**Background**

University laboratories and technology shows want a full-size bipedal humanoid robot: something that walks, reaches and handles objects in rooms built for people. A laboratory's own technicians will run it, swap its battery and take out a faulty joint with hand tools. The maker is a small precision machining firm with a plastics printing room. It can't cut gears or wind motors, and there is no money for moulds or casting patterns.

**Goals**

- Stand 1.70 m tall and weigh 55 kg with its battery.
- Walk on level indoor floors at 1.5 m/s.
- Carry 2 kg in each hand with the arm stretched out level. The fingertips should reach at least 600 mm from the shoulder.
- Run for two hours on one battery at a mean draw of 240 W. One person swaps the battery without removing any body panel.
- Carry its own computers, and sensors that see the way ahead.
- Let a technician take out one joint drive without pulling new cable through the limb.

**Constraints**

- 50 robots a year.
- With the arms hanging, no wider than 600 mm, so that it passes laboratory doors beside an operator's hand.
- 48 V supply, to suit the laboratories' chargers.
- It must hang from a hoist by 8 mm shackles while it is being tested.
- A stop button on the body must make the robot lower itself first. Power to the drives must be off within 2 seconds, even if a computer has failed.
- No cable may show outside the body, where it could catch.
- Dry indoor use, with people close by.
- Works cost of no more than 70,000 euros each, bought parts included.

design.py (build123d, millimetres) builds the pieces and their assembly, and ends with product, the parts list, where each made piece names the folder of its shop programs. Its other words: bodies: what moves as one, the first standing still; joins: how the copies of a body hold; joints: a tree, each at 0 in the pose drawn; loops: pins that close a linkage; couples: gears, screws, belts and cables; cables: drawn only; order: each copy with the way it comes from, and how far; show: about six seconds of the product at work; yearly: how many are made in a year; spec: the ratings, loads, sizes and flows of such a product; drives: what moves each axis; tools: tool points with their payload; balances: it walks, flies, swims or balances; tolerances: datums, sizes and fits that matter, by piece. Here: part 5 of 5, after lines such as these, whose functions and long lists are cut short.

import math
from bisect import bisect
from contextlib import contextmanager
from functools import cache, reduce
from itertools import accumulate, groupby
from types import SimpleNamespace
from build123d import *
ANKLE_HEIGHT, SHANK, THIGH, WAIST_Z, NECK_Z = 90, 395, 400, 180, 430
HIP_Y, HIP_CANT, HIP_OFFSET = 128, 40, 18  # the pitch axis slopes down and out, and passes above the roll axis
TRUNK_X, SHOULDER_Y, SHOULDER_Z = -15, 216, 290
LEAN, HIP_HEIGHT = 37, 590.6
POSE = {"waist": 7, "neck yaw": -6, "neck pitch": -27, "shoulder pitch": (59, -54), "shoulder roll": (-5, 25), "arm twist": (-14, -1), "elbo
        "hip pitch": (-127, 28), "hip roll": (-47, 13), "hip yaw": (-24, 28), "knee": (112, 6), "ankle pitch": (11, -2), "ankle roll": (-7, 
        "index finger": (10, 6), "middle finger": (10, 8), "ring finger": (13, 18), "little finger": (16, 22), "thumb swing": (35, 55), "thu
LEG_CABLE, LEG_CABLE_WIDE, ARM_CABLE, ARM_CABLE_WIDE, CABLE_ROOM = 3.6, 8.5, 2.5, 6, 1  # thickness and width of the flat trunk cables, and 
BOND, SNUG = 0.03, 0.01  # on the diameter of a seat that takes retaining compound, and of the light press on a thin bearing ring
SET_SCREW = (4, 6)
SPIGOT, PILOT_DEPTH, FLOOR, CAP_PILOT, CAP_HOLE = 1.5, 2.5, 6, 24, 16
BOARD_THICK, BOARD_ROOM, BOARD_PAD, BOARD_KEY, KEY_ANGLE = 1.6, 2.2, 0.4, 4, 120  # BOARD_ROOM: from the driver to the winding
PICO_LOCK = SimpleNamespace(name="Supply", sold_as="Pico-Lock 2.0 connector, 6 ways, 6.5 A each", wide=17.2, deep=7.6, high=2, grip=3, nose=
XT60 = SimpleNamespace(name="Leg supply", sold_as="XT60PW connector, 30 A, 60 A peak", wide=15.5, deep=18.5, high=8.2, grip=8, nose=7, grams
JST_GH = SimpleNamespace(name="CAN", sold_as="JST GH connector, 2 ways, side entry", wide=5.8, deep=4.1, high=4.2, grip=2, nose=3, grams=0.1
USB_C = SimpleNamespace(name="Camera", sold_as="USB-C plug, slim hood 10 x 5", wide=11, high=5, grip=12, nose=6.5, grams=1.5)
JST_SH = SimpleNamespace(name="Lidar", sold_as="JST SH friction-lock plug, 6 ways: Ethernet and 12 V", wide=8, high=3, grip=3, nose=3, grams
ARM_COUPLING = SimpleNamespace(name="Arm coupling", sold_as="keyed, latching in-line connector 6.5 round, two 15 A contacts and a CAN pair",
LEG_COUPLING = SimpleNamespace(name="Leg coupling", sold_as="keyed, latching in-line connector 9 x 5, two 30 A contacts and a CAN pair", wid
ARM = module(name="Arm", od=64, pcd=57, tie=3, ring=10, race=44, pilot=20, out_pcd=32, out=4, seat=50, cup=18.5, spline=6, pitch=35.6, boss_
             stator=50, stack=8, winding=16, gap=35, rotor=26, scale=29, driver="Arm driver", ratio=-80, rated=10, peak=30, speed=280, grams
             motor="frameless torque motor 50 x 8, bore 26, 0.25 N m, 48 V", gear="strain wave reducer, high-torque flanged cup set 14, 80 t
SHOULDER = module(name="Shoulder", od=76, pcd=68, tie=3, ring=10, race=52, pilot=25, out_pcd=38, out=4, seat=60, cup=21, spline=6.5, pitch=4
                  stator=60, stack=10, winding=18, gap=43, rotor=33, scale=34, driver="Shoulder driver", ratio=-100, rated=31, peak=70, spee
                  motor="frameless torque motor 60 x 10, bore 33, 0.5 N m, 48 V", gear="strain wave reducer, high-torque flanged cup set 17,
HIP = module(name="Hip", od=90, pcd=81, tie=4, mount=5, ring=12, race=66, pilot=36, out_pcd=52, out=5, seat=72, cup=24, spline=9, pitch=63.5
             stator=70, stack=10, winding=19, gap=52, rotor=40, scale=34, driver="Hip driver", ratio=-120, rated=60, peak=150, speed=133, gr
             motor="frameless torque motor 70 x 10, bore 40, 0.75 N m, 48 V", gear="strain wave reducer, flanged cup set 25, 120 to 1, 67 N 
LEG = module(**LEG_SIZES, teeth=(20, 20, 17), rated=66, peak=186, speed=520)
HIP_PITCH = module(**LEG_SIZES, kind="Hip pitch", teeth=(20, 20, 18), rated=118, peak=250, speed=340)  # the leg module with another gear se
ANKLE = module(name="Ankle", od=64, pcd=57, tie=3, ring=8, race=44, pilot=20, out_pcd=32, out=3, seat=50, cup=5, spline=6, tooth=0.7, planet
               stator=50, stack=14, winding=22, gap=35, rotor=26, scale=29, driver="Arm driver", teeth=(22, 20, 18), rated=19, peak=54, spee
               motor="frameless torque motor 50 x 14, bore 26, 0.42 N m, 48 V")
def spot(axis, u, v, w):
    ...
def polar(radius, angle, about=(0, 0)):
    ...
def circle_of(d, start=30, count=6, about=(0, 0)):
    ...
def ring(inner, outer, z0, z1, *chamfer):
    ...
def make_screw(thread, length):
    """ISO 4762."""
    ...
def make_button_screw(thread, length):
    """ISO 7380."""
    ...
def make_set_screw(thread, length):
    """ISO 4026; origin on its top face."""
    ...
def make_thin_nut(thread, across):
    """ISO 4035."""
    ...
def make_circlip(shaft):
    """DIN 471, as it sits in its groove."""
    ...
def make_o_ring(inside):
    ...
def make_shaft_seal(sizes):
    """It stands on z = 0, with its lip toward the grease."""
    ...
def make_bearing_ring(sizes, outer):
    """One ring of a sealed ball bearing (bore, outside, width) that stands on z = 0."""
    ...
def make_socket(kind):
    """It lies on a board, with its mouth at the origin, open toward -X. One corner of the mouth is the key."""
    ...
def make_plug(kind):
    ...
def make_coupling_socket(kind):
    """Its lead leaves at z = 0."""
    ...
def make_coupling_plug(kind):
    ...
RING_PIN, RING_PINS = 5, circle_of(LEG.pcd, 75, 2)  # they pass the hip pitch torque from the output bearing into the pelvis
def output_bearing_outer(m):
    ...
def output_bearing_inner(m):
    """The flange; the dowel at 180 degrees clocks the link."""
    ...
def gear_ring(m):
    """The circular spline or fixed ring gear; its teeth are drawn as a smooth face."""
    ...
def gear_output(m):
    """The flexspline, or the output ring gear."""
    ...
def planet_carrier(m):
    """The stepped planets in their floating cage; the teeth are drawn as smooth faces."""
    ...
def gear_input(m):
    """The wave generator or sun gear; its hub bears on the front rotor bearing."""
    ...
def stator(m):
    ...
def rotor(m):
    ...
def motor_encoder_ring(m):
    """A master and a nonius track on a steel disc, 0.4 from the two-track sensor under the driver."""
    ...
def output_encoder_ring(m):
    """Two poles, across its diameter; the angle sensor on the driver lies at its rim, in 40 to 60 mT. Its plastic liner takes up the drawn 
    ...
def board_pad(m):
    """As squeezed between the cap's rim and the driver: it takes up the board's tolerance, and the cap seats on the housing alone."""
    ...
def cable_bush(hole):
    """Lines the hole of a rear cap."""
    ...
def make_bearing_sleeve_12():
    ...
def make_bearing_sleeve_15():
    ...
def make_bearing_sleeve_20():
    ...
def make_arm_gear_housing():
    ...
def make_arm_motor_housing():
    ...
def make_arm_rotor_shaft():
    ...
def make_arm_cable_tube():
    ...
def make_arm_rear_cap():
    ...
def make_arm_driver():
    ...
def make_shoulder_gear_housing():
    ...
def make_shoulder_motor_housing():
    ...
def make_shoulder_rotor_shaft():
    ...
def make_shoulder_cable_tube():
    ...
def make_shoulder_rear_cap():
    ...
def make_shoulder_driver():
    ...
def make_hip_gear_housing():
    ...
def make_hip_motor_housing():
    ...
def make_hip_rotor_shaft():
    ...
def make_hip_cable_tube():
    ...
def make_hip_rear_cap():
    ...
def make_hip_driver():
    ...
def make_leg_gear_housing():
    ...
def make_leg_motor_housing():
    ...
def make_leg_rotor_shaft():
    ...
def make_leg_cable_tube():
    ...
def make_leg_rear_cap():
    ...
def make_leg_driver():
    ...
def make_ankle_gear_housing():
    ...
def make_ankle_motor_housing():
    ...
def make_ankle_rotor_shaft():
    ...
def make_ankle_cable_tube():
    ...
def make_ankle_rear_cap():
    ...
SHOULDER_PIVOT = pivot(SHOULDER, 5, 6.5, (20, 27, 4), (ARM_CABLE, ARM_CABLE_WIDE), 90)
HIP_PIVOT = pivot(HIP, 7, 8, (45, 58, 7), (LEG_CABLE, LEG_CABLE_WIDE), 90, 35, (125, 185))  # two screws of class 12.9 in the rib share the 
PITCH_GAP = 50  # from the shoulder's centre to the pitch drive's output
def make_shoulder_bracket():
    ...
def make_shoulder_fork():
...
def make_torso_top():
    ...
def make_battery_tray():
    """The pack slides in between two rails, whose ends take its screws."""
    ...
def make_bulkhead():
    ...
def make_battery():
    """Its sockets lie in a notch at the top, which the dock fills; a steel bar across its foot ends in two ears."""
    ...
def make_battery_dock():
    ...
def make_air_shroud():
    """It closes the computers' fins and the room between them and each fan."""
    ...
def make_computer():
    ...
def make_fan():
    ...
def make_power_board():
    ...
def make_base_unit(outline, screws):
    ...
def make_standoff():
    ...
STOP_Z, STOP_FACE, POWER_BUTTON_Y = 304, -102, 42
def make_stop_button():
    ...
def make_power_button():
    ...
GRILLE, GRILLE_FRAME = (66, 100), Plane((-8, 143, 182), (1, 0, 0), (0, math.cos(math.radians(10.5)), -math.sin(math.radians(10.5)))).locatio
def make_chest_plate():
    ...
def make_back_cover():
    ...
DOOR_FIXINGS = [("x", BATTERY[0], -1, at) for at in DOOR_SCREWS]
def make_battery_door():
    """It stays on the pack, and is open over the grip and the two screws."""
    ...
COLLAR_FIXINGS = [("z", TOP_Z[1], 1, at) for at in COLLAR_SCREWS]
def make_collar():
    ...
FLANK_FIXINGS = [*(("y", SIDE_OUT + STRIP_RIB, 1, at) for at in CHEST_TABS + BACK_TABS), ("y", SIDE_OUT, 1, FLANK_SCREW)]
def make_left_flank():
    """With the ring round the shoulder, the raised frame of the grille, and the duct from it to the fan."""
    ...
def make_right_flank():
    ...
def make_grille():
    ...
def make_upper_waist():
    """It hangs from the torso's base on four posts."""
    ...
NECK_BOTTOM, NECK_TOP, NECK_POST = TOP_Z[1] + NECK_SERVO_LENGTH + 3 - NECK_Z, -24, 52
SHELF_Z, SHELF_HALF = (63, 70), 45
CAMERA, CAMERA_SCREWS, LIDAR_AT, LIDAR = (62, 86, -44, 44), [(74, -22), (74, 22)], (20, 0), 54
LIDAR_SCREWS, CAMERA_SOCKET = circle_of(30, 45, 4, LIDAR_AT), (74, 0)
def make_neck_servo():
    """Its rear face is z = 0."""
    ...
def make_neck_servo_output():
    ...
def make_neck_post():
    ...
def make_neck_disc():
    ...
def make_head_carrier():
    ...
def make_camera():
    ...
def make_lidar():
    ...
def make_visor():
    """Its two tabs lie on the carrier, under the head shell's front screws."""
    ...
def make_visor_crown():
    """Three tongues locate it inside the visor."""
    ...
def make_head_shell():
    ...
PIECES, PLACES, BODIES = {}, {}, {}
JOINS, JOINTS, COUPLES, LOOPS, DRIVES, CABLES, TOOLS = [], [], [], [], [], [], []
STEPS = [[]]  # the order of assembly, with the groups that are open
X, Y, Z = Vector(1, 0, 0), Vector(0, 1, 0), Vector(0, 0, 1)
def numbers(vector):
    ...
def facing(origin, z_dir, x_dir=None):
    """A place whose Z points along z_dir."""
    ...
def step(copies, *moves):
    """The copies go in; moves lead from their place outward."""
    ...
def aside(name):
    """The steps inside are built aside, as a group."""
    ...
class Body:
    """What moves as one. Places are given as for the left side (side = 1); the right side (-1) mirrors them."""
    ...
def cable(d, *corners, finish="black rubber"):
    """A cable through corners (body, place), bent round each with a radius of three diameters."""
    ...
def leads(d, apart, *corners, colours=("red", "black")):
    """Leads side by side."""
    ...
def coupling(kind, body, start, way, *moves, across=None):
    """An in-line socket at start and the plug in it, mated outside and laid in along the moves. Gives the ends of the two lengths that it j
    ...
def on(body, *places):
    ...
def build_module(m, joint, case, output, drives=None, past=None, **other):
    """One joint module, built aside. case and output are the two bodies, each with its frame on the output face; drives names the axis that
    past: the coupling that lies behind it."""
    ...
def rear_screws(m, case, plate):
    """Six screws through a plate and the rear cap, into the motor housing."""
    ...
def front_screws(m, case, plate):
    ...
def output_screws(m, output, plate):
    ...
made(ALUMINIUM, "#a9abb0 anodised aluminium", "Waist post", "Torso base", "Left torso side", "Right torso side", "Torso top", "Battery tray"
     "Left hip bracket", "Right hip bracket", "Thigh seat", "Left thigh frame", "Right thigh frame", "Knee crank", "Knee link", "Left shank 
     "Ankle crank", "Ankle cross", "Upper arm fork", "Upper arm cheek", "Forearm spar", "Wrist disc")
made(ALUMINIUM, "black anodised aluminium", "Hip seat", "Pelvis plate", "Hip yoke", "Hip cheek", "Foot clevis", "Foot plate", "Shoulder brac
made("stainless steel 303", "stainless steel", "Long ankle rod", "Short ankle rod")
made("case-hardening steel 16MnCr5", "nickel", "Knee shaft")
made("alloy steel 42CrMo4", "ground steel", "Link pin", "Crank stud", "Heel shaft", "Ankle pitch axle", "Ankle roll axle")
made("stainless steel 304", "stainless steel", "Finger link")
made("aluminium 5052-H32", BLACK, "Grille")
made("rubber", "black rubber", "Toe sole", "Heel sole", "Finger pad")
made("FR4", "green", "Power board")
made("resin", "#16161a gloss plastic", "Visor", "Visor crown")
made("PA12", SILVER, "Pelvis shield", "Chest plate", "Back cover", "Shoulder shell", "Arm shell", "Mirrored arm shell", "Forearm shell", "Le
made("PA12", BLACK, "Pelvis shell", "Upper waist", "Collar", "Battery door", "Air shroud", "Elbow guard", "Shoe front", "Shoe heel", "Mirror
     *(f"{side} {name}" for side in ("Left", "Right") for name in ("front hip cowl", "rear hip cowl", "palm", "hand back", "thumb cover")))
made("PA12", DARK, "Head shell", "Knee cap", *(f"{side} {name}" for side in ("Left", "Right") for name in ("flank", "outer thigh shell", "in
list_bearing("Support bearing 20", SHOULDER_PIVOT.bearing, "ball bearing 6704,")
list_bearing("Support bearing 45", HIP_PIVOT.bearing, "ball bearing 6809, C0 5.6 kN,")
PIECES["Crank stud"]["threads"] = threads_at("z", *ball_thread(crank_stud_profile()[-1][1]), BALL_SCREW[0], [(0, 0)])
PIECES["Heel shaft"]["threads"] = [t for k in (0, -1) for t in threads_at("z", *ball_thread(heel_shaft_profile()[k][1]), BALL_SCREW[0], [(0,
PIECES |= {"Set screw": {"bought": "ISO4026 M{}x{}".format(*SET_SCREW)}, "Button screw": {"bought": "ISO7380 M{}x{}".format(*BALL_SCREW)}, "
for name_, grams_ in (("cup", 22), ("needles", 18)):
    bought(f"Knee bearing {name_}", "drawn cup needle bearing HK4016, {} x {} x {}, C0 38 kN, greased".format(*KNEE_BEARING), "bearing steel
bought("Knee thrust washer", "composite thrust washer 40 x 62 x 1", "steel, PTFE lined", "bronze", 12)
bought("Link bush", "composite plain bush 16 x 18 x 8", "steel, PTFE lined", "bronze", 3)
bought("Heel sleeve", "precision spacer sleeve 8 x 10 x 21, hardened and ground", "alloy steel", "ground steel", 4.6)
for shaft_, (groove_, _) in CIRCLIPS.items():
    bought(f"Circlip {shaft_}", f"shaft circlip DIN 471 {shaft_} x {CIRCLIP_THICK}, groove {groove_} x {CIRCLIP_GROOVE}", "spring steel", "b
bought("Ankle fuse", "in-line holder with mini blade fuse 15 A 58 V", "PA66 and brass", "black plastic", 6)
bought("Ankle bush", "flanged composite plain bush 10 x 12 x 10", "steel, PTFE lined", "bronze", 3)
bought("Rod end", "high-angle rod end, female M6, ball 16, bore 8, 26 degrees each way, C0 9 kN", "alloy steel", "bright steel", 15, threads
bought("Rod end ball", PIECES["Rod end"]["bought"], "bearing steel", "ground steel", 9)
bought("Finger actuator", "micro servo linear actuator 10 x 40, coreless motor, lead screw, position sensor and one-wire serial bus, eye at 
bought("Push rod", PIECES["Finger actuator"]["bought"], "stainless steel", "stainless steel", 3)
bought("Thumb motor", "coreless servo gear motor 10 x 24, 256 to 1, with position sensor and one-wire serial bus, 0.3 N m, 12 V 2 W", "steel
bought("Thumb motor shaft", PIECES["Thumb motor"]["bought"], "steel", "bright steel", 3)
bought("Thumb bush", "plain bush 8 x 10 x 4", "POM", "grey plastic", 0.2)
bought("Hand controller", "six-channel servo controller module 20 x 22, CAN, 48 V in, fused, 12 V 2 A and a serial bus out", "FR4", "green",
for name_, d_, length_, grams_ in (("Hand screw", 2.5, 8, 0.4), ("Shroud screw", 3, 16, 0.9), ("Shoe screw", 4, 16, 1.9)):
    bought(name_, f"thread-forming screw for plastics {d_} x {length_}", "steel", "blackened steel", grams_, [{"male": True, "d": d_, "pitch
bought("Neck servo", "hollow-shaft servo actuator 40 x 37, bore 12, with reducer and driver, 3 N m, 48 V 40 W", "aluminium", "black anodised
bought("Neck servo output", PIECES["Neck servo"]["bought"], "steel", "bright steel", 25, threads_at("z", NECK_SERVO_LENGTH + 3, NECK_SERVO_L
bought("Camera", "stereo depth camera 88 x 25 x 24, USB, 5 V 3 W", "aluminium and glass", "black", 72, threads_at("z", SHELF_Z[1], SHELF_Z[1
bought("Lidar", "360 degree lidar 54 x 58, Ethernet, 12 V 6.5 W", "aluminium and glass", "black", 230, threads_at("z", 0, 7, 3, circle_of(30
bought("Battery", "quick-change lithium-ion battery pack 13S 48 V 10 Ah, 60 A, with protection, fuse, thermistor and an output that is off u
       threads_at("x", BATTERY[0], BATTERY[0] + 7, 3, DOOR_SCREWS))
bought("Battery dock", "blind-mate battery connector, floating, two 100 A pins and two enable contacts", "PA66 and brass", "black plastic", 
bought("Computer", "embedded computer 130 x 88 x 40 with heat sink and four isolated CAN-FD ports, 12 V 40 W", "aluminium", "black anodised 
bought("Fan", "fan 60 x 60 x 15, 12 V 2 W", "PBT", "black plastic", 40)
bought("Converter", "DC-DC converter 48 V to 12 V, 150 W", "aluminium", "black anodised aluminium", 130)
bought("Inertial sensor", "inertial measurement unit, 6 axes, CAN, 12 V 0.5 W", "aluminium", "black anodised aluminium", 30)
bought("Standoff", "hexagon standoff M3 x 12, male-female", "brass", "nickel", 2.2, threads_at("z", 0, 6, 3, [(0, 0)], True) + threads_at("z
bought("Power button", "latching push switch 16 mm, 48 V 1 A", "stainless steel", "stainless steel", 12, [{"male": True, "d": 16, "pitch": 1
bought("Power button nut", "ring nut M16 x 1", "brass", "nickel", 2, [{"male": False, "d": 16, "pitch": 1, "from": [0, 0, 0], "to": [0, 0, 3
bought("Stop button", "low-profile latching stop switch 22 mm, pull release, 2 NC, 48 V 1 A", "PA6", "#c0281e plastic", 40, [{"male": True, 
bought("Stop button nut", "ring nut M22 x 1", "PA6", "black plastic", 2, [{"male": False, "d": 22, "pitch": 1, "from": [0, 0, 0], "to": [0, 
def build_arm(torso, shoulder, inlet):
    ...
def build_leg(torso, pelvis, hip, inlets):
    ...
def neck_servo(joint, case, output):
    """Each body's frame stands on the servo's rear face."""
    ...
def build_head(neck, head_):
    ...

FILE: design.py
def build_trunk(pelvis, torso, neck, hips, shoulders):
    """Gives the couplings at which each limb's trunk begins."""
    waist = facing((0, 0, WAIST_OUTPUT), -Z)
    case = torso.at(Pos(0, 0, -WAIST_Z) * waist)
    step(build_module(HIP, "waist", case, pelvis.at(waist)))
    torso.put("Torso base", travel=30)
    rear_screws(HIP, case, BASE_TOP - BASE_BOTTOM - HIP.mount - 0.2)
    torso.put("Upper waist", -Z)
    torso.shell_screws([("z", BASE_BOTTOM, -1, at) for at in WAIST_SCREWS])
    post = pelvis.put("Waist post", -Z, travel=60)
    output_screws(HIP, pelvis.at(waist), 9)
    for way in (1, -1):
        pelvis.pins(*PELVIS_PIN, "x", way * (SEAT_HALF - PELVIS_PIN_DEPTH), way, POST_PINS, post)
    faces = (pelvis, pelvis.at(Rot(0, 0, 180)))
    pelvis.put("Pelvis plate", X, travel=40)
    pelvis.screws(5, PELVIS_PLATE, "x", PELVIS_FACE, 1, POST_SCREWS)
    for side, hip in hips:
        case = side.at(HIP_FRAME * facing((0, -HIP_GAP, HIP_OFFSET), Y))
        with aside(f"{side.limb}hip seat") as seated:
            step(build_module(HIP_PITCH, "hip pitch", case, hip.at(CANT * facing((0, -HIP_GAP, HIP_OFFSET), Y, -X)), past=LEG_COUPLING))
            seat, bearing = side.at(SEAT_FRAME).put("Hip seat", Y, over=Z, travel=30), f"{HIP_PITCH.name} output bearing outer ring"
            case.unmirrored().pins(RING_PIN, 12, "z", -7, 1, RING_PINS, f"{bearing}-{len(PLACES[bearing])}")
            for way in (1, -1):
                side.at(SEAT_FRAME).pins(*PELVIS_PIN, "x", way * (SEAT_HALF - PELVIS_PIN_DEPTH), way, [(SEAT_THICK / 2, z) for z in SEAT_EAR_PINS], seat)
            front_screws(LEG, case, SEAT_THICK - 5.2)
        side.fit(seated, -X * 160)
    pelvis.screws(5, PELVIS_PLATE, "x", PELVIS_FACE, 1, EAR_SCREWS)
    faces[1].put("Pelvis plate", X, travel=40)
    faces[1].screws(5, PELVIS_PLATE, "x", PELVIS_FACE, 1, EAR_SCREWS + POST_SCREWS)
    to_hips = [coupling(LEG_COUPLING, side.at(HIP_FRAME), (0, -HIP_GAP - LEG.length - 4 - LEG_COUPLING.long, HIP_OFFSET), Y, -Z * 45 - Y * 3, X * 100, across=Z) for side, _ in hips]
    for face in faces:
        face.put("Pelvis shell", X, travel=100)
        face.shell_screws(PELVIS_FIXINGS)
        face.put("Pelvis shield", X, travel=100)
        face.shell_screws(SHIELD_FIXINGS)
    for name, spots in (("Converter", CONVERTER_SCREWS), ("Inertial sensor", IMU_SCREWS)):
        torso.put(name, travel=40)
        torso.screws(3, UNIT_HIGH, "z", BASE_TOP + UNIT_HIGH, 1, spots)
    for side, shoulder in shoulders:
        case = side.at(facing((TRUNK_X, SHOULDER_Y - PITCH_GAP, SHOULDER_Z), Y))
        with aside(f"{side.limb}torso side") as wall:
            plate = side.put(side.handed("torso side"))
            side.pins(4, 12, "y", SIDE_OUT, -1, BASE_PINS + TOP_PINS, plate)
            side.fit(build_module(SHOULDER, "shoulder pitch", case, shoulder.at(facing((0, -PITCH_GAP, 0), Y, -X)), past=ARM_COUPLING), Y * 40)
            rear_screws(SHOULDER, case, SIDE_OUT - SIDE_IN - 3.2)
            side.put("Fan", Y, facing(spot("y", *FAN_AT, SIDE_OUT), Y), travel=40)
            side.screws(4, FAN_THICK, "y", SIDE_OUT + FAN_THICK, 1, FAN_SCREWS, 6)
        side.fit(wall, Y * 60)
        if side.side > 0:
            torso.put("Battery tray", -Y, travel=40)
            with aside("computers") as computers:
                torso.put("Bulkhead")
                for z in COMPUTERS:
                    torso.put("Computer", X, Pos(BULKHEAD_X[1], 0, z), travel=40)
                    torso.screws(3, 2.8, "x", BULKHEAD_X[0] + 3.2, -1, [(u, v + z) for u, v in COMPUTER_SCREWS])
                torso.put("Battery dock", -X, travel=30)
                torso.screws(3, DOCK[1] - DOCK_SEAT, "x", DOCK_SEAT, -1, DOCK_SCREWS, 5)
            torso.fit(computers, -Y * 200)
            torso.put("Air shroud", X, travel=80)
            with aside("top plate") as top:
                torso.put("Torso top")
                neck_servo("neck yaw", torso.at(Pos(TRUNK_X, 0, TOP_Z[1])), neck.at(Pos(0, 0, TOP_Z[1] - NECK_Z)))
                torso.screws(2.5, TOP_Z[1] - TOP_Z[0], "z", TOP_Z[0], -1, circle_of(NECK_REAR_PCD, 45, 4, (TRUNK_X, 0)))
                torso.fit([torso.add("Standoff", Pos(*at, TOP_Z[0])) for at in board_posts()], -Z * 20)
                torso.put("Power board", -Z, facing((*POWER_BOARD_AT, TOP_Z[0] - STANDOFF), -Z), travel=30)
                torso.screws(3, BOARD_THICK, "z", BOARD_UNDER, -1, board_posts(), 5)
            torso.fit(top, -Y * 60)
        side.screws(4, SIDE_OUT - SIDE_IN, "y", SIDE_OUT, 1, BASE_SCREWS + TOP_SCREWS)
        side.screws(3, SIDE_OUT - SIDE_IN, "y", SIDE_OUT, 1, TRAY_SCREWS + BULKHEAD_SCREWS)
        side.fasten("Shroud screw", 20, "y", SIDE_OUT, 1, SHROUD_SCREWS)
    to_arms = [coupling(ARM_COUPLING, side, (TRUNK_X, SIDE_IN + 1 - ARM_COUPLING.long, SHOULDER_Z), Y, -Y * 3, X * 120) for side, _ in shoulders]
    to_pelvis = [coupling(LEG_COUPLING, side, (*LEG_LANE, 200), -Z, X * 60, across=Y) for side, _ in shoulders]
    torso.put("Chest plate", X)
    with aside("back") as back:
        torso.put("Back cover")
        for name, y in (("Stop button", 0), ("Power button", POWER_BUTTON_Y)):
            torso.put(name, -X, facing((STOP_FACE, y, STOP_Z), -X), travel=60)
            torso.put(f"{name} nut", X, facing((STOP_FACE + 6, y, STOP_Z), X), travel=60)
    torso.fit(back, Z * 60 - X * 150)
    torso.put("Collar", travel=100)
    torso.shell_screws(COLLAR_FIXINGS)
    for side, _ in shoulders:
        flank = side.put(side.handed("flank"), Y, travel=100)
        side.shell_screws(FLANK_FIXINGS[:-1], STRIP_RIB, 5)
        side.shell_screws(FLANK_FIXINGS[-1:])
        side.put("Grille", Y, GRILLE_FRAME * Pos(0, 0, 1), (flank, "glue"), 20)
    with aside("battery") as pack:
        torso.put("Battery")
        torso.put("Battery door", -X, travel=40)
        torso.shell_screws(DOOR_FIXINGS)
    torso.fit(pack, -X * 150)
    torso.screws(5, BATTERY_EAR, "x", TRAY_X[0] - BATTERY_EAR, -1, BATTERY_SCREWS)
    return to_arms, list(zip(to_pelvis, to_hips))


def wire_trunk(torso, neck, head_):
    dock, side = sum(DOCK[:2]) / 2, COMPUTER_SIZE[1] / 2
    for way, colour in ((1, "red"), (-1, "black")):
        x, y, z = outlet("battery", way)
        cable(6, *on(torso, (dock, way * 14, DOCK[5]), (dock, way * 14, 283), (x, y, 308), (x, y, z)), finish=f"{colour} rubber")
    cable(2, *on(torso, (STOP_FACE + 28, POWER_BUTTON_Y, STOP_Z), (-55, POWER_BUTTON_Y, STOP_Z), (dock, 26, 286), (dock, 26, DOCK[5])))
    x, y, z = outlet("stop")
    cable(3, *on(torso, (STOP_FACE + 42, y, STOP_Z), (x, y, STOP_Z), (x, y, z)))
    x, y, z = outlet("converter", -1)
    cable(4.5, *on(torso, (x, y, z), (x, y, 292), (65, 46, 280), (65, 46, BASE_TOP + 4), (CONVERTER[1], 46, BASE_TOP + 4)))
    for height, way in zip(COMPUTERS, (-1, 1)):
        x, y, z = outlet("computer", way)
        cable(3.5, *on(torso, (x, y, z), (x, y, 300), (6, way * 78, 280), (6, way * 78, height + 20), (6, way * side, height + 20)))
        x, y, z = outlet("fan", way)
        leads(1, X, *on(torso, (x, y, z), (x, y, 295), (1, way * 83, 280), (1, way * 83, FAN_AT[1] + 12), (FAN_AT[0] - 3, way * (SIDE_OUT + 1), FAN_AT[1] + 4)))
    x, y, z = outlet("link", -1)
    cable(3.5, *on(torso, (x, y, z), (x, y, 298), (12, -78, 282), (12, -78, COMPUTERS[0] + 32), (12, -side, COMPUTERS[0] + 32)), finish="white rubber")
    cable(3.5, *on(torso, (16, side, COMPUTERS[0]), (16, 78, COMPUTERS[0]), (16, 78, COMPUTERS[1]), (16, side, COMPUTERS[1])), finish="blue rubber")
    cable(2, *on(torso, (IMU[1], -60, BASE_TOP + 4), (27, -60, BASE_TOP + 4), (27, -76, BASE_TOP + 4), (16, -76, COMPUTERS[0] - 10), (16, -side, COMPUTERS[0] - 10)))
    x, y, _ = outlet("neck", -1)
    cable(3, *on(torso, (x, y, TOP_Z[0] - STANDOFF), (x, y, 356), (*polar(NECK_SERVO / 2, 73, (TRUNK_X, 0)), 356)))
    cable(3, *on(torso, (x, y, 331), (TRUNK_X - 3.5, 0, 331)), *on(neck, (-3.5, 0, NECK_BOTTOM), (-3.5, 0, -NECK_SERVO / 2)))
    top = COMPUTERS[1] + COMPUTER_SIZE[2] / 2
    for d, y, lane, (x, _), kind in ((3.5, -32, -2.6, CAMERA_SOCKET, USB_C), (4.5, -22, 2.6, LIDAR_AT, JST_SH)):
        cable(d, *on(torso, (18, y, top), (18, y, 280), (38, y, 303), (38, y, 330), (TRUNK_X + 1, lane, 330)), *on(neck, (1, lane, NECK_BOTTOM), (1, lane, NECK_TOP - 1), (31, lane, NECK_TOP - 1)),
              *on(head_, (33, lane, 20), (x, 0, 44), (x, 0, SHELF_Z[1] - kind.grip)))
    x, y, z = outlet("lidar", -1)
    cable(2, *on(torso, (x, y, z), (x, y, 296), (26, -22, 290)))
    x, y, z = outlet("arm")
    cable(ARM_CABLE, *on(torso, (x, y, 308), (10, 30, 282), (LEG_LANE[0], 16, 280), (LEG_LANE[0], 16, 76), (4, 7, 76), (1.5, 6, BASE_BOTTOM + 3)))


def build_robot():
    pelvis = Body("pelvis", Pos(0, 0, HIP_HEIGHT) * Rot(0, 0, 180) * Rot(0, LEAN, 0))
    torso_ = pelvis.hinge("torso", "waist", (0, 0, WAIST_Z), Z)
    neck = torso_.hinge("neck", "neck yaw", (TRUNK_X, 0, NECK_Z), Z)
    head_ = neck.hinge("head", "neck pitch", (0, 0, 0), Y)
    hips, shoulders = [], []
    for side, limb in ((1, "left "), (-1, "right ")):
        low, high = (Body(b.name, b.frame, side, limb) for b in (pelvis, torso_))
        hips.append((low, low.hinge("hip bracket", "hip pitch", (HIP_FRAME * Pos(0, 0, HIP_OFFSET)).position, (CANT * Pos(Y)).position, origin=(0, HIP_Y, 0))))
        shoulders.append((high, high.hinge("shoulder bracket", "shoulder pitch", (TRUNK_X, SHOULDER_Y, SHOULDER_Z), Y)))
    to_arms, to_legs = build_trunk(pelvis, torso_, neck, hips, shoulders)
    build_head(neck, head_)
    for (side, shoulder), inlet in zip(shoulders, to_arms):
        build_arm(side, shoulder, inlet)
    for (high, _), (side, hip), inlets in zip(shoulders, hips, to_legs):
        build_leg(high, side, hip, inlets)
    wire_trunk(torso_, neck, head_)


build_robot()


def copies(name, piece):
    return [place * piece for place in PLACES[name]]


if __name__ == "__main__":
    assembly = Compound(children=[
        *copies("Hip motor housing", make_hip_motor_housing()),  # Hip motor housing
        *copies("Bearing sleeve 20", make_bearing_sleeve_20()),  # Bearing sleeve 20
        *copies("Hip rotor shaft", make_hip_rotor_shaft()),  # Hip rotor shaft
        *copies("Hip gear housing", make_hip_gear_housing()),  # Hip gear housing
        *copies("Hip cable tube", make_hip_cable_tube()),  # Hip cable tube
        *copies("Hip driver", make_hip_driver()),  # Hip driver
        *copies("Hip rear cap", make_hip_rear_cap()),  # Hip rear cap
        *copies("Torso base", make_torso_base()),  # Torso base
        *copies("Upper waist", make_upper_waist()),  # Upper waist
        *copies("Waist post", make_waist_post()),  # Waist post
        *copies("Pelvis plate", make_pelvis_plate()),  # Pelvis plate
        *copies("Leg motor housing", make_leg_motor_housing()),  # Leg motor housing
        *copies("Leg rotor shaft", make_leg_rotor_shaft()),  # Leg rotor shaft
        *copies("Leg gear housing", make_leg_gear_housing()),  # Leg gear housing
        *copies("Leg cable tube", make_leg_cable_tube()),  # Leg cable tube
        *copies("Leg driver", make_leg_driver()),  # Leg driver
        *copies("Leg rear cap", make_leg_rear_cap()),  # Leg rear cap
        *copies("Hip seat", make_hip_seat()),  # Hip seat
        *copies("Pelvis shell", make_pelvis_shell()),  # Pelvis shell
        *copies("Pelvis shield", make_pelvis_shield()),  # Pelvis shield
        *copies("Left torso side", make_left_torso_side()),  # Left torso side
        *copies("Shoulder motor housing", make_shoulder_motor_housing()),  # Shoulder motor housing
        *copies("Bearing sleeve 15", make_bearing_sleeve_15()),  # Bearing sleeve 15
        *copies("Shoulder rotor shaft", make_shoulder_rotor_shaft()),  # Shoulder rotor shaft
        *copies("Shoulder gear housing", make_shoulder_gear_housing()),  # Shoulder gear housing

        *copies("Shoulder cable tube", make_shoulder_cable_tube()),  # Shoulder cable tube
        *copies("Shoulder driver", make_shoulder_driver()),  # Shoulder driver
        *copies("Shoulder rear cap", make_shoulder_rear_cap()),  # Shoulder rear cap
        *copies("Battery tray", make_battery_tray()),  # Battery tray
        *copies("Bulkhead", make_bulkhead()),  # Bulkhead
        *copies("Air shroud", make_air_shroud()),  # Air shroud
        *copies("Torso top", make_torso_top()),  # Torso top
        *copies("Power board", make_power_board()),  # Power board
        *copies("Right torso side", make_right_torso_side()),  # Right torso side
        *copies("Chest plate", make_chest_plate()),  # Chest plate
        *copies("Back cover", make_back_cover()),  # Back cover
        *copies("Collar", make_collar()),  # Collar
        *copies("Left flank", make_left_flank()),  # Left flank
        *copies("Grille", make_grille()),  # Grille
        *copies("Right flank", make_right_flank()),  # Right flank
        *copies("Battery door", make_battery_door()),  # Battery door
        *copies("Neck post", make_neck_post()),  # Neck post
        *copies("Head carrier", make_head_carrier()),  # Head carrier
        *copies("Head shell", make_head_shell()),  # Head shell
        *copies("Visor", make_visor()),  # Visor
        *copies("Visor crown", make_visor_crown()),  # Visor crown
        *copies("Neck disc", make_neck_disc()),  # Neck disc
        *copies("Shoulder fork", make_shoulder_fork()),  # Shoulder fork
        *copies("Arm motor housing", make_arm_motor_housing()),  # Arm motor housing
        *copies("Bearing sleeve 12", make_bearing_sleeve_12()),  # Bearing sleeve 12
        *copies("Arm rotor shaft", make_arm_rotor_shaft()),  # Arm rotor shaft
        *copies("Arm gear housing", make_arm_gear_housing()),  # Arm gear housing
        *copies("Arm cable tube", make_arm_cable_tube()),  # Arm cable tube
        *copies("Arm driver", make_arm_driver()),  # Arm driver
        *copies("Arm rear cap", make_arm_rear_cap()),  # Arm rear cap
        *copies("Upper arm fork", make_upper_arm_fork()),  # Upper arm fork
        *copies("Elbow bracket", make_elbow_bracket()),  # Elbow bracket
        *copies("Forearm spar", make_forearm_spar()),  # Forearm spar
        *copies("Forearm shell", make_forearm_shell()),  # Forearm shell
        *copies("Left palm", make_left_palm()),  # Left palm
        *copies("Finger base", make_finger_base()),  # Finger base
        *copies("Finger link", make_finger_link()),  # Finger link
        *copies("Finger tip", make_finger_tip()),  # Finger tip
        *copies("Finger root", make_finger_root()),  # Finger root
        *copies("Finger pad", make_finger_pad()),  # Finger pad
        *copies("Thumb base", make_thumb_base()),  # Thumb base
        *copies("Thumb tip", make_thumb_tip()),  # Thumb tip
        *copies("Left thumb cover", make_left_thumb_cover()),  # Left thumb cover
        *copies("Left hand back", make_left_hand_back()),  # Left hand back
        *copies("Wrist disc", make_wrist_disc()),  # Wrist disc
        *copies("Upper arm cheek", make_upper_arm_cheek()),  # Upper arm cheek
        *copies("Arm shell", make_arm_shell()),  # Arm shell
        *copies("Elbow cap", make_elbow_cap()),  # Elbow cap
        *copies("Mirrored arm shell", make_mirrored_arm_shell()),  # Mirrored arm shell
        *copies("Elbow guard", make_elbow_guard()),  # Elbow guard
        *copies("Shoulder bracket", make_shoulder_bracket()),  # Shoulder bracket
        *copies("Shoulder cheek", make_shoulder_cheek()),  # Shoulder cheek
        *copies("Shoulder shell", make_shoulder_shell()),  # Shoulder shell
        *copies("Right palm", make_right_palm()),  # Right palm
        *copies("Right thumb cover", make_right_thumb_cover()),  # Right thumb cover
        *copies("Right hand back", make_right_hand_back()),  # Right hand back
        *copies("Left thigh frame", make_left_thigh_frame()),  # Left thigh frame
        *copies("Thigh seat", make_thigh_seat()),  # Thigh seat
        *copies("Hip yoke", make_hip_yoke()),  # Hip yoke
        *copies("Knee crank", make_knee_crank()),  # Knee crank
        *copies("Left shank frame", make_left_shank_frame()),  # Left shank frame
        *copies("Ankle motor housing", make_ankle_motor_housing()),  # Ankle motor housing
        *copies("Ankle rotor shaft", make_ankle_rotor_shaft()),  # Ankle rotor shaft
        *copies("Ankle gear housing", make_ankle_gear_housing()),  # Ankle gear housing
        *copies("Ankle cable tube", make_ankle_cable_tube()),  # Ankle cable tube
        *copies("Ankle rear cap", make_ankle_rear_cap()),  # Ankle rear cap
        *copies("Ankle crank", make_ankle_crank()),  # Ankle crank
        *copies("Long ankle rod", make_long_ankle_rod()),  # Long ankle rod
        *copies("Short ankle rod", make_short_ankle_rod()),  # Short ankle rod
        *copies("Foot clevis", make_foot_clevis()),  # Foot clevis
        *copies("Ankle cross", make_ankle_cross()),  # Ankle cross
        *copies("Shoe heel", make_shoe_heel()),  # Shoe heel
        *copies("Shoe front", make_shoe_front()),  # Shoe front
        *copies("Foot plate", make_foot_plate()),  # Foot plate
        *copies("Toe sole", make_toe_sole()),  # Toe sole
        *copies("Heel sole", make_heel_sole()),  # Heel sole
        *copies("Knee shaft", make_knee_shaft()),  # Knee shaft
        *copies("Knee link", make_knee_link()),  # Knee link
        *copies("Link pin", make_link_pin()),  # Link pin
        *copies("Crank stud", make_crank_stud()),  # Crank stud
        *copies("Heel shaft", make_heel_shaft()),  # Heel shaft
        *copies("Ankle pitch axle", make_ankle_pitch_axle()),  # Ankle pitch axle
        *copies("Ankle roll axle", make_ankle_roll_axle()),  # Ankle roll axle
        *copies("Knee cap", make_knee_cap()),  # Knee cap
        *copies("Left thigh strip", make_left_thigh_strip()),  # Left thigh strip
        *copies("Left outer thigh shell", make_left_outer_thigh_shell()),  # Left outer thigh shell
        *copies("Left inner thigh shell", make_left_inner_thigh_shell()),  # Left inner thigh shell
        *copies("Left calf strip", make_left_calf_strip()),  # Left calf strip
        *copies("Left outer calf shell", make_left_outer_calf_shell()),  # Left outer calf shell
        *copies("Left inner calf shell", make_left_inner_calf_shell()),  # Left inner calf shell
        *copies("Left hip bracket", make_left_hip_bracket()),  # Left hip bracket
        *copies("Hip cheek", make_hip_cheek()),  # Hip cheek
        *copies("Left front hip cowl", make_left_front_hip_cowl()),  # Left front hip cowl
        *copies("Left rear hip cowl", make_left_rear_hip_cowl()),  # Left rear hip cowl
        *copies("Right thigh frame", make_right_thigh_frame()),  # Right thigh frame
        *copies("Right shank frame", make_right_shank_frame()),  # Right shank frame
        *copies("Mirrored shoe heel", make_mirrored_shoe_heel()),  # Mirrored shoe heel
        *copies("Right thigh strip", make_right_thigh_strip()),  # Right thigh strip
        *copies("Right outer thigh shell", make_right_outer_thigh_shell()),  # Right outer thigh shell
        *copies("Right inner thigh shell", make_right_inner_thigh_shell()),  # Right inner thigh shell
        *copies("Right calf strip", make_right_calf_strip()),  # Right calf strip
        *copies("Right outer calf shell", make_right_outer_calf_shell()),  # Right outer calf shell
        *copies("Right inner calf shell", make_right_inner_calf_shell()),  # Right inner calf shell
        *copies("Right hip bracket", make_right_hip_bracket()),  # Right hip bracket
        *copies("Right front hip cowl", make_right_front_hip_cowl()),  # Right front hip cowl
        *copies("Right rear hip cowl", make_right_rear_hip_cowl()),  # Right rear hip cowl
        *copies("Hip stator", stator(HIP)),  # Hip stator
        *copies("Rotor bearing 20 outer ring", make_bearing_ring(HIP.bearing, True)),  # Rotor bearing 20 outer ring
        *copies("Rotor bearing 20 inner ring", make_bearing_ring(HIP.bearing, False)),  # Rotor bearing 20 inner ring
        *copies("Hip rotor", rotor(HIP)),  # Hip rotor
        *copies("Motor encoder ring 21", motor_encoder_ring(HIP)),  # Motor encoder ring 21
        *copies("Hip wave generator", gear_input(HIP)),  # Hip wave generator
        *copies("Hip output flange", output_bearing_inner(HIP)),  # Hip output flange
        *copies("Hip output bearing outer ring", output_bearing_outer(HIP)),  # Hip output bearing outer ring
        *copies("Hip flexspline", gear_output(HIP)),  # Hip flexspline
        *copies("Hip circular spline", gear_ring(HIP)),  # Hip circular spline
        *copies("Supply socket", make_socket(PICO_LOCK)),  # Supply socket
        *copies("Supply plug", make_plug(PICO_LOCK)),  # Supply plug
        *copies("Output encoder ring 14", output_encoder_ring(HIP)),  # Output encoder ring 14
        *copies("Board pad 70", board_pad(HIP)),  # Board pad 70
        *copies("Cable bush 20", cable_bush(HIP.cap_hole)),  # Cable bush 20
        *copies("Leg stator", stator(LEG)),  # Leg stator
        *copies("Leg rotor", rotor(LEG)),  # Leg rotor
        *copies("Hip pitch sun gear", gear_input(HIP_PITCH)),  # Hip pitch sun gear
        *copies("Leg output flange", output_bearing_inner(LEG)),  # Leg output flange
        *copies("Leg output bearing outer ring", output_bearing_outer(LEG)),  # Leg output bearing outer ring
        *copies("Hip pitch output ring gear", gear_output(HIP_PITCH)),  # Hip pitch output ring gear
        *copies("Hip pitch planet carrier", planet_carrier(HIP_PITCH)),  # Hip pitch planet carrier
        *copies("Hip pitch ring gear", gear_ring(HIP_PITCH)),  # Hip pitch ring gear
        *copies("Leg supply socket", make_socket(XT60)),  # Leg supply socket
        *copies("Leg supply plug", make_plug(XT60)),  # Leg supply plug
        *copies("CAN socket", make_socket(JST_GH)),  # CAN socket
        *copies("CAN plug", make_plug(JST_GH)),  # CAN plug
        *copies("Board pad 100", board_pad(LEG)),  # Board pad 100
        *copies("Converter", make_base_unit(CONVERTER, CONVERTER_SCREWS)),  # Converter
        *copies("Inertial sensor", make_base_unit(IMU, IMU_SCREWS)),  # Inertial sensor
        *copies("Shoulder stator", stator(SHOULDER)),  # Shoulder stator
        *copies("Rotor bearing 15 outer ring", make_bearing_ring(SHOULDER.bearing, True)),  # Rotor bearing 15 outer ring
        *copies("Rotor bearing 15 inner ring", make_bearing_ring(SHOULDER.bearing, False)),  # Rotor bearing 15 inner ring
        *copies("Shoulder rotor", rotor(SHOULDER)),  # Shoulder rotor
        *copies("Motor encoder ring 17", motor_encoder_ring(SHOULDER)),  # Motor encoder ring 17
        *copies("Shoulder wave generator", gear_input(SHOULDER)),  # Shoulder wave generator
        *copies("Shoulder output flange", output_bearing_inner(SHOULDER)),  # Shoulder output flange
        *copies("Shoulder output bearing outer ring", output_bearing_outer(SHOULDER)),  # Shoulder output bearing outer ring
        *copies("Shoulder flexspline", gear_output(SHOULDER)),  # Shoulder flexspline
        *copies("Shoulder circular spline", gear_ring(SHOULDER)),  # Shoulder circular spline
        *copies("Output encoder ring 10", output_encoder_ring(SHOULDER)),  # Output encoder ring 10
        *copies("Board pad 60", board_pad(SHOULDER)),  # Board pad 60
        *copies("Cable bush 16", cable_bush(ARM.cap_hole)),  # Cable bush 16
        *copies("Fan", make_fan()),  # Fan
        *copies("Computer", make_computer()),  # Computer
        *copies("Battery dock", make_battery_dock()),  # Battery dock
        *copies("Neck servo", make_neck_servo()),  # Neck servo
        *copies("Neck servo output", make_neck_servo_output()),  # Neck servo output
        *copies("Standoff", make_standoff()),  # Standoff
        *copies("Shroud screw", make_tapping_screw(3, 16)),  # Shroud screw
        *copies("Stop button", make_stop_button()),  # Stop button
        *copies("Stop button nut", ring(22, 28, 0, 5)),  # Stop button nut
        *copies("Power button", make_power_button()),  # Power button
        *copies("Power button nut", ring(16, 21, 0, 3)),  # Power button nut
        *copies("Battery", make_battery()),  # Battery
        *copies("Camera", make_camera()),  # Camera
        *copies("Lidar", make_lidar()),  # Lidar
        *copies("Arm stator", stator(ARM)),  # Arm stator
        *copies("Rotor bearing 12 outer ring", make_bearing_ring(ARM.bearing, True)),  # Rotor bearing 12 outer ring
        *copies("Rotor bearing 12 inner ring", make_bearing_ring(ARM.bearing, False)),  # Rotor bearing 12 inner ring
        *copies("Arm rotor", rotor(ARM)),  # Arm rotor
        *copies("Motor encoder ring 15", motor_encoder_ring(ARM)),  # Motor encoder ring 15
        *copies("Arm wave generator", gear_input(ARM)),  # Arm wave generator
        *copies("Arm output flange", output_bearing_inner(ARM)),  # Arm output flange
        *copies("Arm output bearing outer ring", output_bearing_outer(ARM)),  # Arm output bearing outer ring
        *copies("Arm flexspline", gear_output(ARM)),  # Arm flexspline
        *copies("Arm circular spline", gear_ring(ARM)),  # Arm circular spline
        *copies("Output encoder ring 8", output_encoder_ring(ARM)),  # Output encoder ring 8
        *copies("Board pad 50", board_pad(ARM)),  # Board pad 50
        *copies("Finger actuator", make_finger_actuator()),  # Finger actuator
        *copies("Push rod", make_push_rod()),  # Push rod
        *copies("Hand screw", make_tapping_screw(2.5, 8)),  # Hand screw
        *copies("Thumb bush", ring(*THUMB_BUSH[:2], 0, THUMB_BUSH[2], 0.2)),  # Thumb bush
        *copies("Thumb motor", make_thumb_motor()),  # Thumb motor
        *copies("Thumb motor shaft", make_thumb_motor_shaft()),  # Thumb motor shaft
        *copies("Hand controller", make_unit(-10, 10, -11, 11, 0, 4, corner=1)),  # Hand controller
        *copies("Support bearing 20 outer ring", make_bearing_ring(SHOULDER_PIVOT.bearing, True)),  # Support bearing 20 outer ring
        *copies("Support bearing 20 inner ring", make_bearing_ring(SHOULDER_PIVOT.bearing, False)),  # Support bearing 20 inner ring
        *copies("Leg sun gear", gear_input(LEG)),  # Leg sun gear
        *copies("Leg output ring gear", gear_output(LEG)),  # Leg output ring gear
        *copies("Leg planet carrier", planet_carrier(LEG)),  # Leg planet carrier
        *copies("Leg ring gear", gear_ring(LEG)),  # Leg ring gear
        *copies("Knee bearing cup", make_needle_cup()),  # Knee bearing cup
        *copies("Knee bearing needles", make_needles()),  # Knee bearing needles
        *copies("Knee thrust washer", ring(*KNEE_WASHER[:2], 0, KNEE_WASHER[2])),  # Knee thrust washer
        *copies("Ankle fuse", make_ankle_fuse()),  # Ankle fuse
        *copies("Ankle stator", stator(ANKLE)),  # Ankle stator
        *copies("Ankle rotor", rotor(ANKLE)),  # Ankle rotor
        *copies("Ankle sun gear", gear_input(ANKLE)),  # Ankle sun gear
        *copies("Ankle output flange", output_bearing_inner(ANKLE)),  # Ankle output flange
        *copies("Ankle output bearing outer ring", output_bearing_outer(ANKLE)),  # Ankle output bearing outer ring
        *copies("Ankle output ring gear", gear_output(ANKLE)),  # Ankle output ring gear
        *copies("Ankle planet carrier", planet_carrier(ANKLE)),  # Ankle planet carrier
        *copies("Ankle ring gear", gear_ring(ANKLE)),  # Ankle ring gear
        *copies("Rod end", make_rod_end()),  # Rod end
        *copies("Rod end ball", make_rod_end_ball()),  # Rod end ball
        *copies("Ankle bush", make_ankle_bush()),  # Ankle bush
        *copies("Shoe screw", make_tapping_screw(4, 16)),  # Shoe screw
        *copies("Link bush", ring(LINK_PIN + SNUG, LINK_BUSH, 0, LINK_THICK)),  # Link bush
        *copies("Support bearing 45 outer ring", make_bearing_ring(HIP_PIVOT.bearing, True)),  # Support bearing 45 outer ring
        *copies("Support bearing 45 inner ring", make_bearing_ring(HIP_PIVOT.bearing, False)),  # Support bearing 45 inner ring
        *copies("Shaft seal 8", make_shaft_seal(ARM.seal)),  # Shaft seal 8
        *copies("Shaft seal 10", make_shaft_seal(SHOULDER.seal)),  # Shaft seal 10
        *copies("Shaft seal 14", make_shaft_seal(HIP.seal)),  # Shaft seal 14
        *copies("O-ring 50", make_o_ring(ARM.seat)),  # O-ring 50
        *copies("O-ring 60", make_o_ring(SHOULDER.seat)),  # O-ring 60
        *copies("O-ring 72", make_o_ring(HIP.seat)),  # O-ring 72
        *copies("O-ring 100", make_o_ring(LEG.seat)),  # O-ring 100
        *copies("Arm coupling socket", make_coupling_socket(ARM_COUPLING)),  # Arm coupling socket
        *copies("Arm coupling plug", make_coupling_plug(ARM_COUPLING)),  # Arm coupling plug
        *copies("Leg coupling socket", make_coupling_socket(LEG_COUPLING)),  # Leg coupling socket
        *copies("Leg coupling plug", make_coupling_plug(LEG_COUPLING)),  # Leg coupling plug
        *copies("Camera plug", make_plug(USB_C)),  # Camera plug
        *copies("Lidar plug", make_plug(JST_SH)),  # Lidar plug
        *copies("Heel sleeve", make_heel_sleeve()),  # Heel sleeve
        *copies("Circlip 10", make_circlip(ANKLE_PIN)),  # Circlip 10
        *copies("Circlip 16", make_circlip(LINK_PIN)),  # Circlip 16
        *copies("Lock nut", make_thin_nut(ROD_THREAD, 10)),  # Lock nut
        *copies("Set screw", make_set_screw(*SET_SCREW)),  # Set screw
        *copies("Button screw", make_button_screw(*BALL_SCREW)),  # Button screw
        *copies("Pin 2x8", make_pin(2, 8)),  # Pin 2x8
        *copies("Pin 2x14", make_pin(2, 14)),  # Pin 2x14
        *copies("Pin 2x16", make_pin(2, 16)),  # Pin 2x16
        *copies("Pin 2.5x8", make_pin(2.5, 8)),  # Pin 2.5x8
        *copies("Pin 3x8", make_pin(3, 8)),  # Pin 3x8
        *copies("Pin 3x10", make_pin(3, 10)),  # Pin 3x10
        *copies("Pin 4x12", make_pin(4, 12)),  # Pin 4x12
        *copies("Pin 5x8", make_pin(5, 8)),  # Pin 5x8
        *copies("Pin 5x10", make_pin(5, 10)),  # Pin 5x10
        *copies("Pin 5x12", make_pin(5, 12)),  # Pin 5x12
        *copies("Pin 8x12", make_pin(8, 12)),  # Pin 8x12
        *copies("Screw M2.5x8", make_screw(2.5, 8)),  # Screw M2.5x8
        *copies("Screw M2.5x10", make_screw(2.5, 10)),  # Screw M2.5x10
        *copies("Screw M2.5x12", make_screw(2.5, 12)),  # Screw M2.5x12
        *copies("Screw M3x6", make_screw(3, 6)),  # Screw M3x6
        *copies("Screw M3x8", make_screw(3, 8)),  # Screw M3x8
        *copies("Screw M3x10", make_screw(3, 10)),  # Screw M3x10
        *copies("Screw M3x12", make_screw(3, 12)),  # Screw M3x12
        *copies("Screw M3x16", make_screw(3, 16)),  # Screw M3x16
        *copies("Screw M3x20", make_screw(3, 20)),  # Screw M3x20
        *copies("Screw M3x35", make_screw(3, 35)),  # Screw M3x35
        *copies("Screw M3x40", make_screw(3, 40)),  # Screw M3x40
        *copies("Screw M4x8", make_screw(4, 8)),  # Screw M4x8
        *copies("Screw M4x10", make_screw(4, 10)),  # Screw M4x10
        *copies("Screw M4x12", make_screw(4, 12)),  # Screw M4x12
        *copies("Screw M4x16", make_screw(4, 16)),  # Screw M4x16
        *copies("Screw M4x20", make_screw(4, 20)),  # Screw M4x20
        *copies("Screw M4x50", make_screw(4, 50)),  # Screw M4x50
        *copies("Screw M5x12", make_screw(5, 12)),  # Screw M5x12
        *copies("Screw M5x16", make_screw(5, 16)),  # Screw M5x16
        *copies("Screw M5x20", make_screw(5, 20)),  # Screw M5x20
        *copies("Screw M5x25", make_screw(5, 25)),  # Screw M5x25
        *copies("Screw M5x30", make_screw(5, 30)),  # Screw M5x30
        *copies("Screw M6x12", make_screw(6, 12)),  # Screw M6x12
        *copies("Screw M6x16", make_screw(6, 16)),  # Screw M6x16
    ])


LEG_AXES, ARM_AXES = ("hip pitch", "hip roll", "hip yaw", "knee", "ankle pitch", "ankle roll"), ("shoulder pitch", "shoulder roll", "arm twist", "elbow", "forearm twist")
LEG_CYCLE = [(-122, -42, -28, 114, 4, -7), (-94, -32, -38, 117, -38, 0), (-23, 2, -15, 108, -20, 0), (28, 13, 28, 18, -2, 8), (-16, 3, -11, 120, 20, 0), (-83, -27, -38, 128, 20, 0)]
ARM_CYCLE = [(55, 15, -10, -35, 12), (25, 25, 0, -55, 40), (-15, 25, 5, -85, 40), (-54, 25, 0, -110, 0), (-15, 25, 5, -85, -40), (25, 25, 0, -55, -30)]
GRIP_CYCLE = [(10, 35, 5), (0, 78, 25), (10, 60, 0), (15, 5, 0), (80, 5, 0), (12, 10, 0)]  # fingers, thumb swing, thumb bend
TRUNK_CYCLE = [(7, -6, -27), (3, 15, -20), (-4, 30, -12), (-10, 10, -20), (-4, -20, -27), (3, -30, -27)]  # waist, neck yaw, neck pitch


def stride(phase):
    move = {joint: angle - POSE[joint] for joint, angle in zip(("waist", "neck yaw", "neck pitch"), TRUNK_CYCLE[phase % 6])}
    for k, limb in enumerate(("left ", "right ")):
        curl, *thumb = GRIP_CYCLE[phase % 6]
        angles = (*LEG_CYCLE[(phase + 3 * k) % 6], *ARM_CYCLE[(phase + 3 * k) % 6], *[curl] * len(KNUCKLES), *thumb)
        move.update({limb + joint: angle - POSE[joint][k] for joint, angle in zip((*LEG_AXES, *ARM_AXES, *KNUCKLES, "thumb swing", "thumb bend"), angles)})
    return {"move": move if phase < 6 else dict.fromkeys(move, 0), "seconds": 1}


def dowelled(datums, holes):
    """Both holes are reamed at one clamping, so that two round dowels go in at once."""
    return {"general": "ISO 2768-mK", "datums": [numbers(Vector(at)) for at in datums], "features": [{"at": numbers(at), "size": "H7", "position": DOWEL_POSITION} for at in holes]}


DOWEL_POSITION = 0.02
# These are screwed up, have their dowel holes finished through both pieces, and stay pairs
REAMED_TOGETHER = [["Shoulder fork", "Shoulder cheek"], ["Upper arm fork", "Upper arm cheek"], ["Hip yoke", "Hip cheek"], ["Pelvis plate", "Hip seat"], ["Pelvis plate", "Waist post"],
                   *([f"{side} torso side", plate] for side in ("Left", "Right") for plate in ("Torso base", "Torso top"))]
TOLERANCES = {"together": REAMED_TOGETHER,
              "Thigh seat": dowelled([(0, 25, SEAT_BOTTOM), (0, CAP_PILOT / 2, SEAT_TOP - 1)], [spot("z", *at, SEAT_TOP - 5) for at in SEAT_DOWELS]),
              **{f"{side} thigh frame": dowelled([(0, way * 25, SEAT_BOTTOM), (0, way * THIGH_Y[1], SEAT_BOTTOM - 3)], [Vector(x, way * y, SEAT_BOTTOM - 5) for x, y in SEAT_DOWELS]) for side, way in (("Left", 1), ("Right", -1))}}

product = {"name": "Walking humanoid, 1.70 m", "yearly": 50, "balances": True, "pieces": PIECES, "bodies": BODIES, "joins": JOINS, "joints": JOINTS, "loops": LOOPS, "couples": COUPLES, "drives": DRIVES, "tools": TOOLS,
           # Rails, all from the power board:
           #   battery, 48 V, 60 A: from the pack's blind-mate dock by two 10 mm2 leads, through the 60 A main fuse. The power button, wired to the dock, enables the pack's output;
           #     the pack is charged off the robot, by the same contacts
           #   drives, 48 V: their return is switched by two transistor banks in series. Each of the stop button's two contacts tells the motion computer, which crouches the robot,
           #     and cuts one bank a second later, whatever the computer does. Leg drivers that get no fresh command for 20 ms run a stored crouch of 0.8 s
           #     each leg, 30 A fuse, XT60: a flat trunk 8.5 x 3.6 (2 x 4 mm2 and a CAN pair) through the waist and every hollow shaft, with a branch to the knee drive. It ends at a 15 A fuse in the thigh,
           #       from which an arm-size lead goes through the knee to the two ankle drives
           #     each arm, 15 A fuse, XT30: a flat trunk 6 x 2.5 (2 x 1.5 mm2 and a CAN pair) that ends at the hand controller; the left one has a branch to the waist drive
           #     neck, 3 A fuse, Micro-Fit: 2 x 0.5 mm2 and a CAN pair to the yaw servo, and through its shaft to the pitch servo
           #   logic, 12 V, 12 A on two contacts, from the converter (5 A fuse), stays on at a stop: computers 3.5 A each (5 A fuses), fans 0.2 A each (1 A fuse), lidar 0.6 A (1 A fuse)
           # Each joint's driver plugs into a short drop of its trunk. Hip pitch and knee, 17 A each, 36 A and 48 A peak: XT60, 2.5 mm2 and a CAN plug; the others, 5 A and 12 A peak at most: one plug with
           # two 6.5 A contacts and 1 mm2 for each pole, and the CAN pair, with a 10 A fuse on the driver right behind it. A driver feeds the motor's three phases, reads the nonius ring on the rotor
           # and the two-pole ring on the output, and watches the temperature of winding and transistors. There are no brakes.
           # The trunks are made up in lengths, so that no drop has to pass a cable tube: only the slim couplings do. A drive is plugged through its cap's window before its bracket goes on, and comes off
           # with its length once the couplings on either side are parted. An arm parts in the torso, on the shoulder fork, in the upper arm and at the wrist; a leg in the chest, in the pelvis,
           # on the hip yoke, in front of the thigh and before each ankle drive.
           # The hand controller gives the five finger actuators and the thumb motor 12 V, ground and a serial bus each; they close their own position loops.
           # The four CAN buses and the stop contacts reach the motion computer by the link cable; the inertial sensor hangs on it.
           # The vision computer has the camera on a USB lead and the lidar on an Ethernet lead that also carries its 12 V; both pass the neck beside the servo's. Ethernet links the two computers.
           "cables": CABLES,
           "order": STEPS[0],
           "tolerances": TOLERANCES,
           "show": [stride(phase) for phase in range(1, 7)],
           "spec": {"grams": 55000, "volts": 48, "watts": 240, "run_hours": 2}}
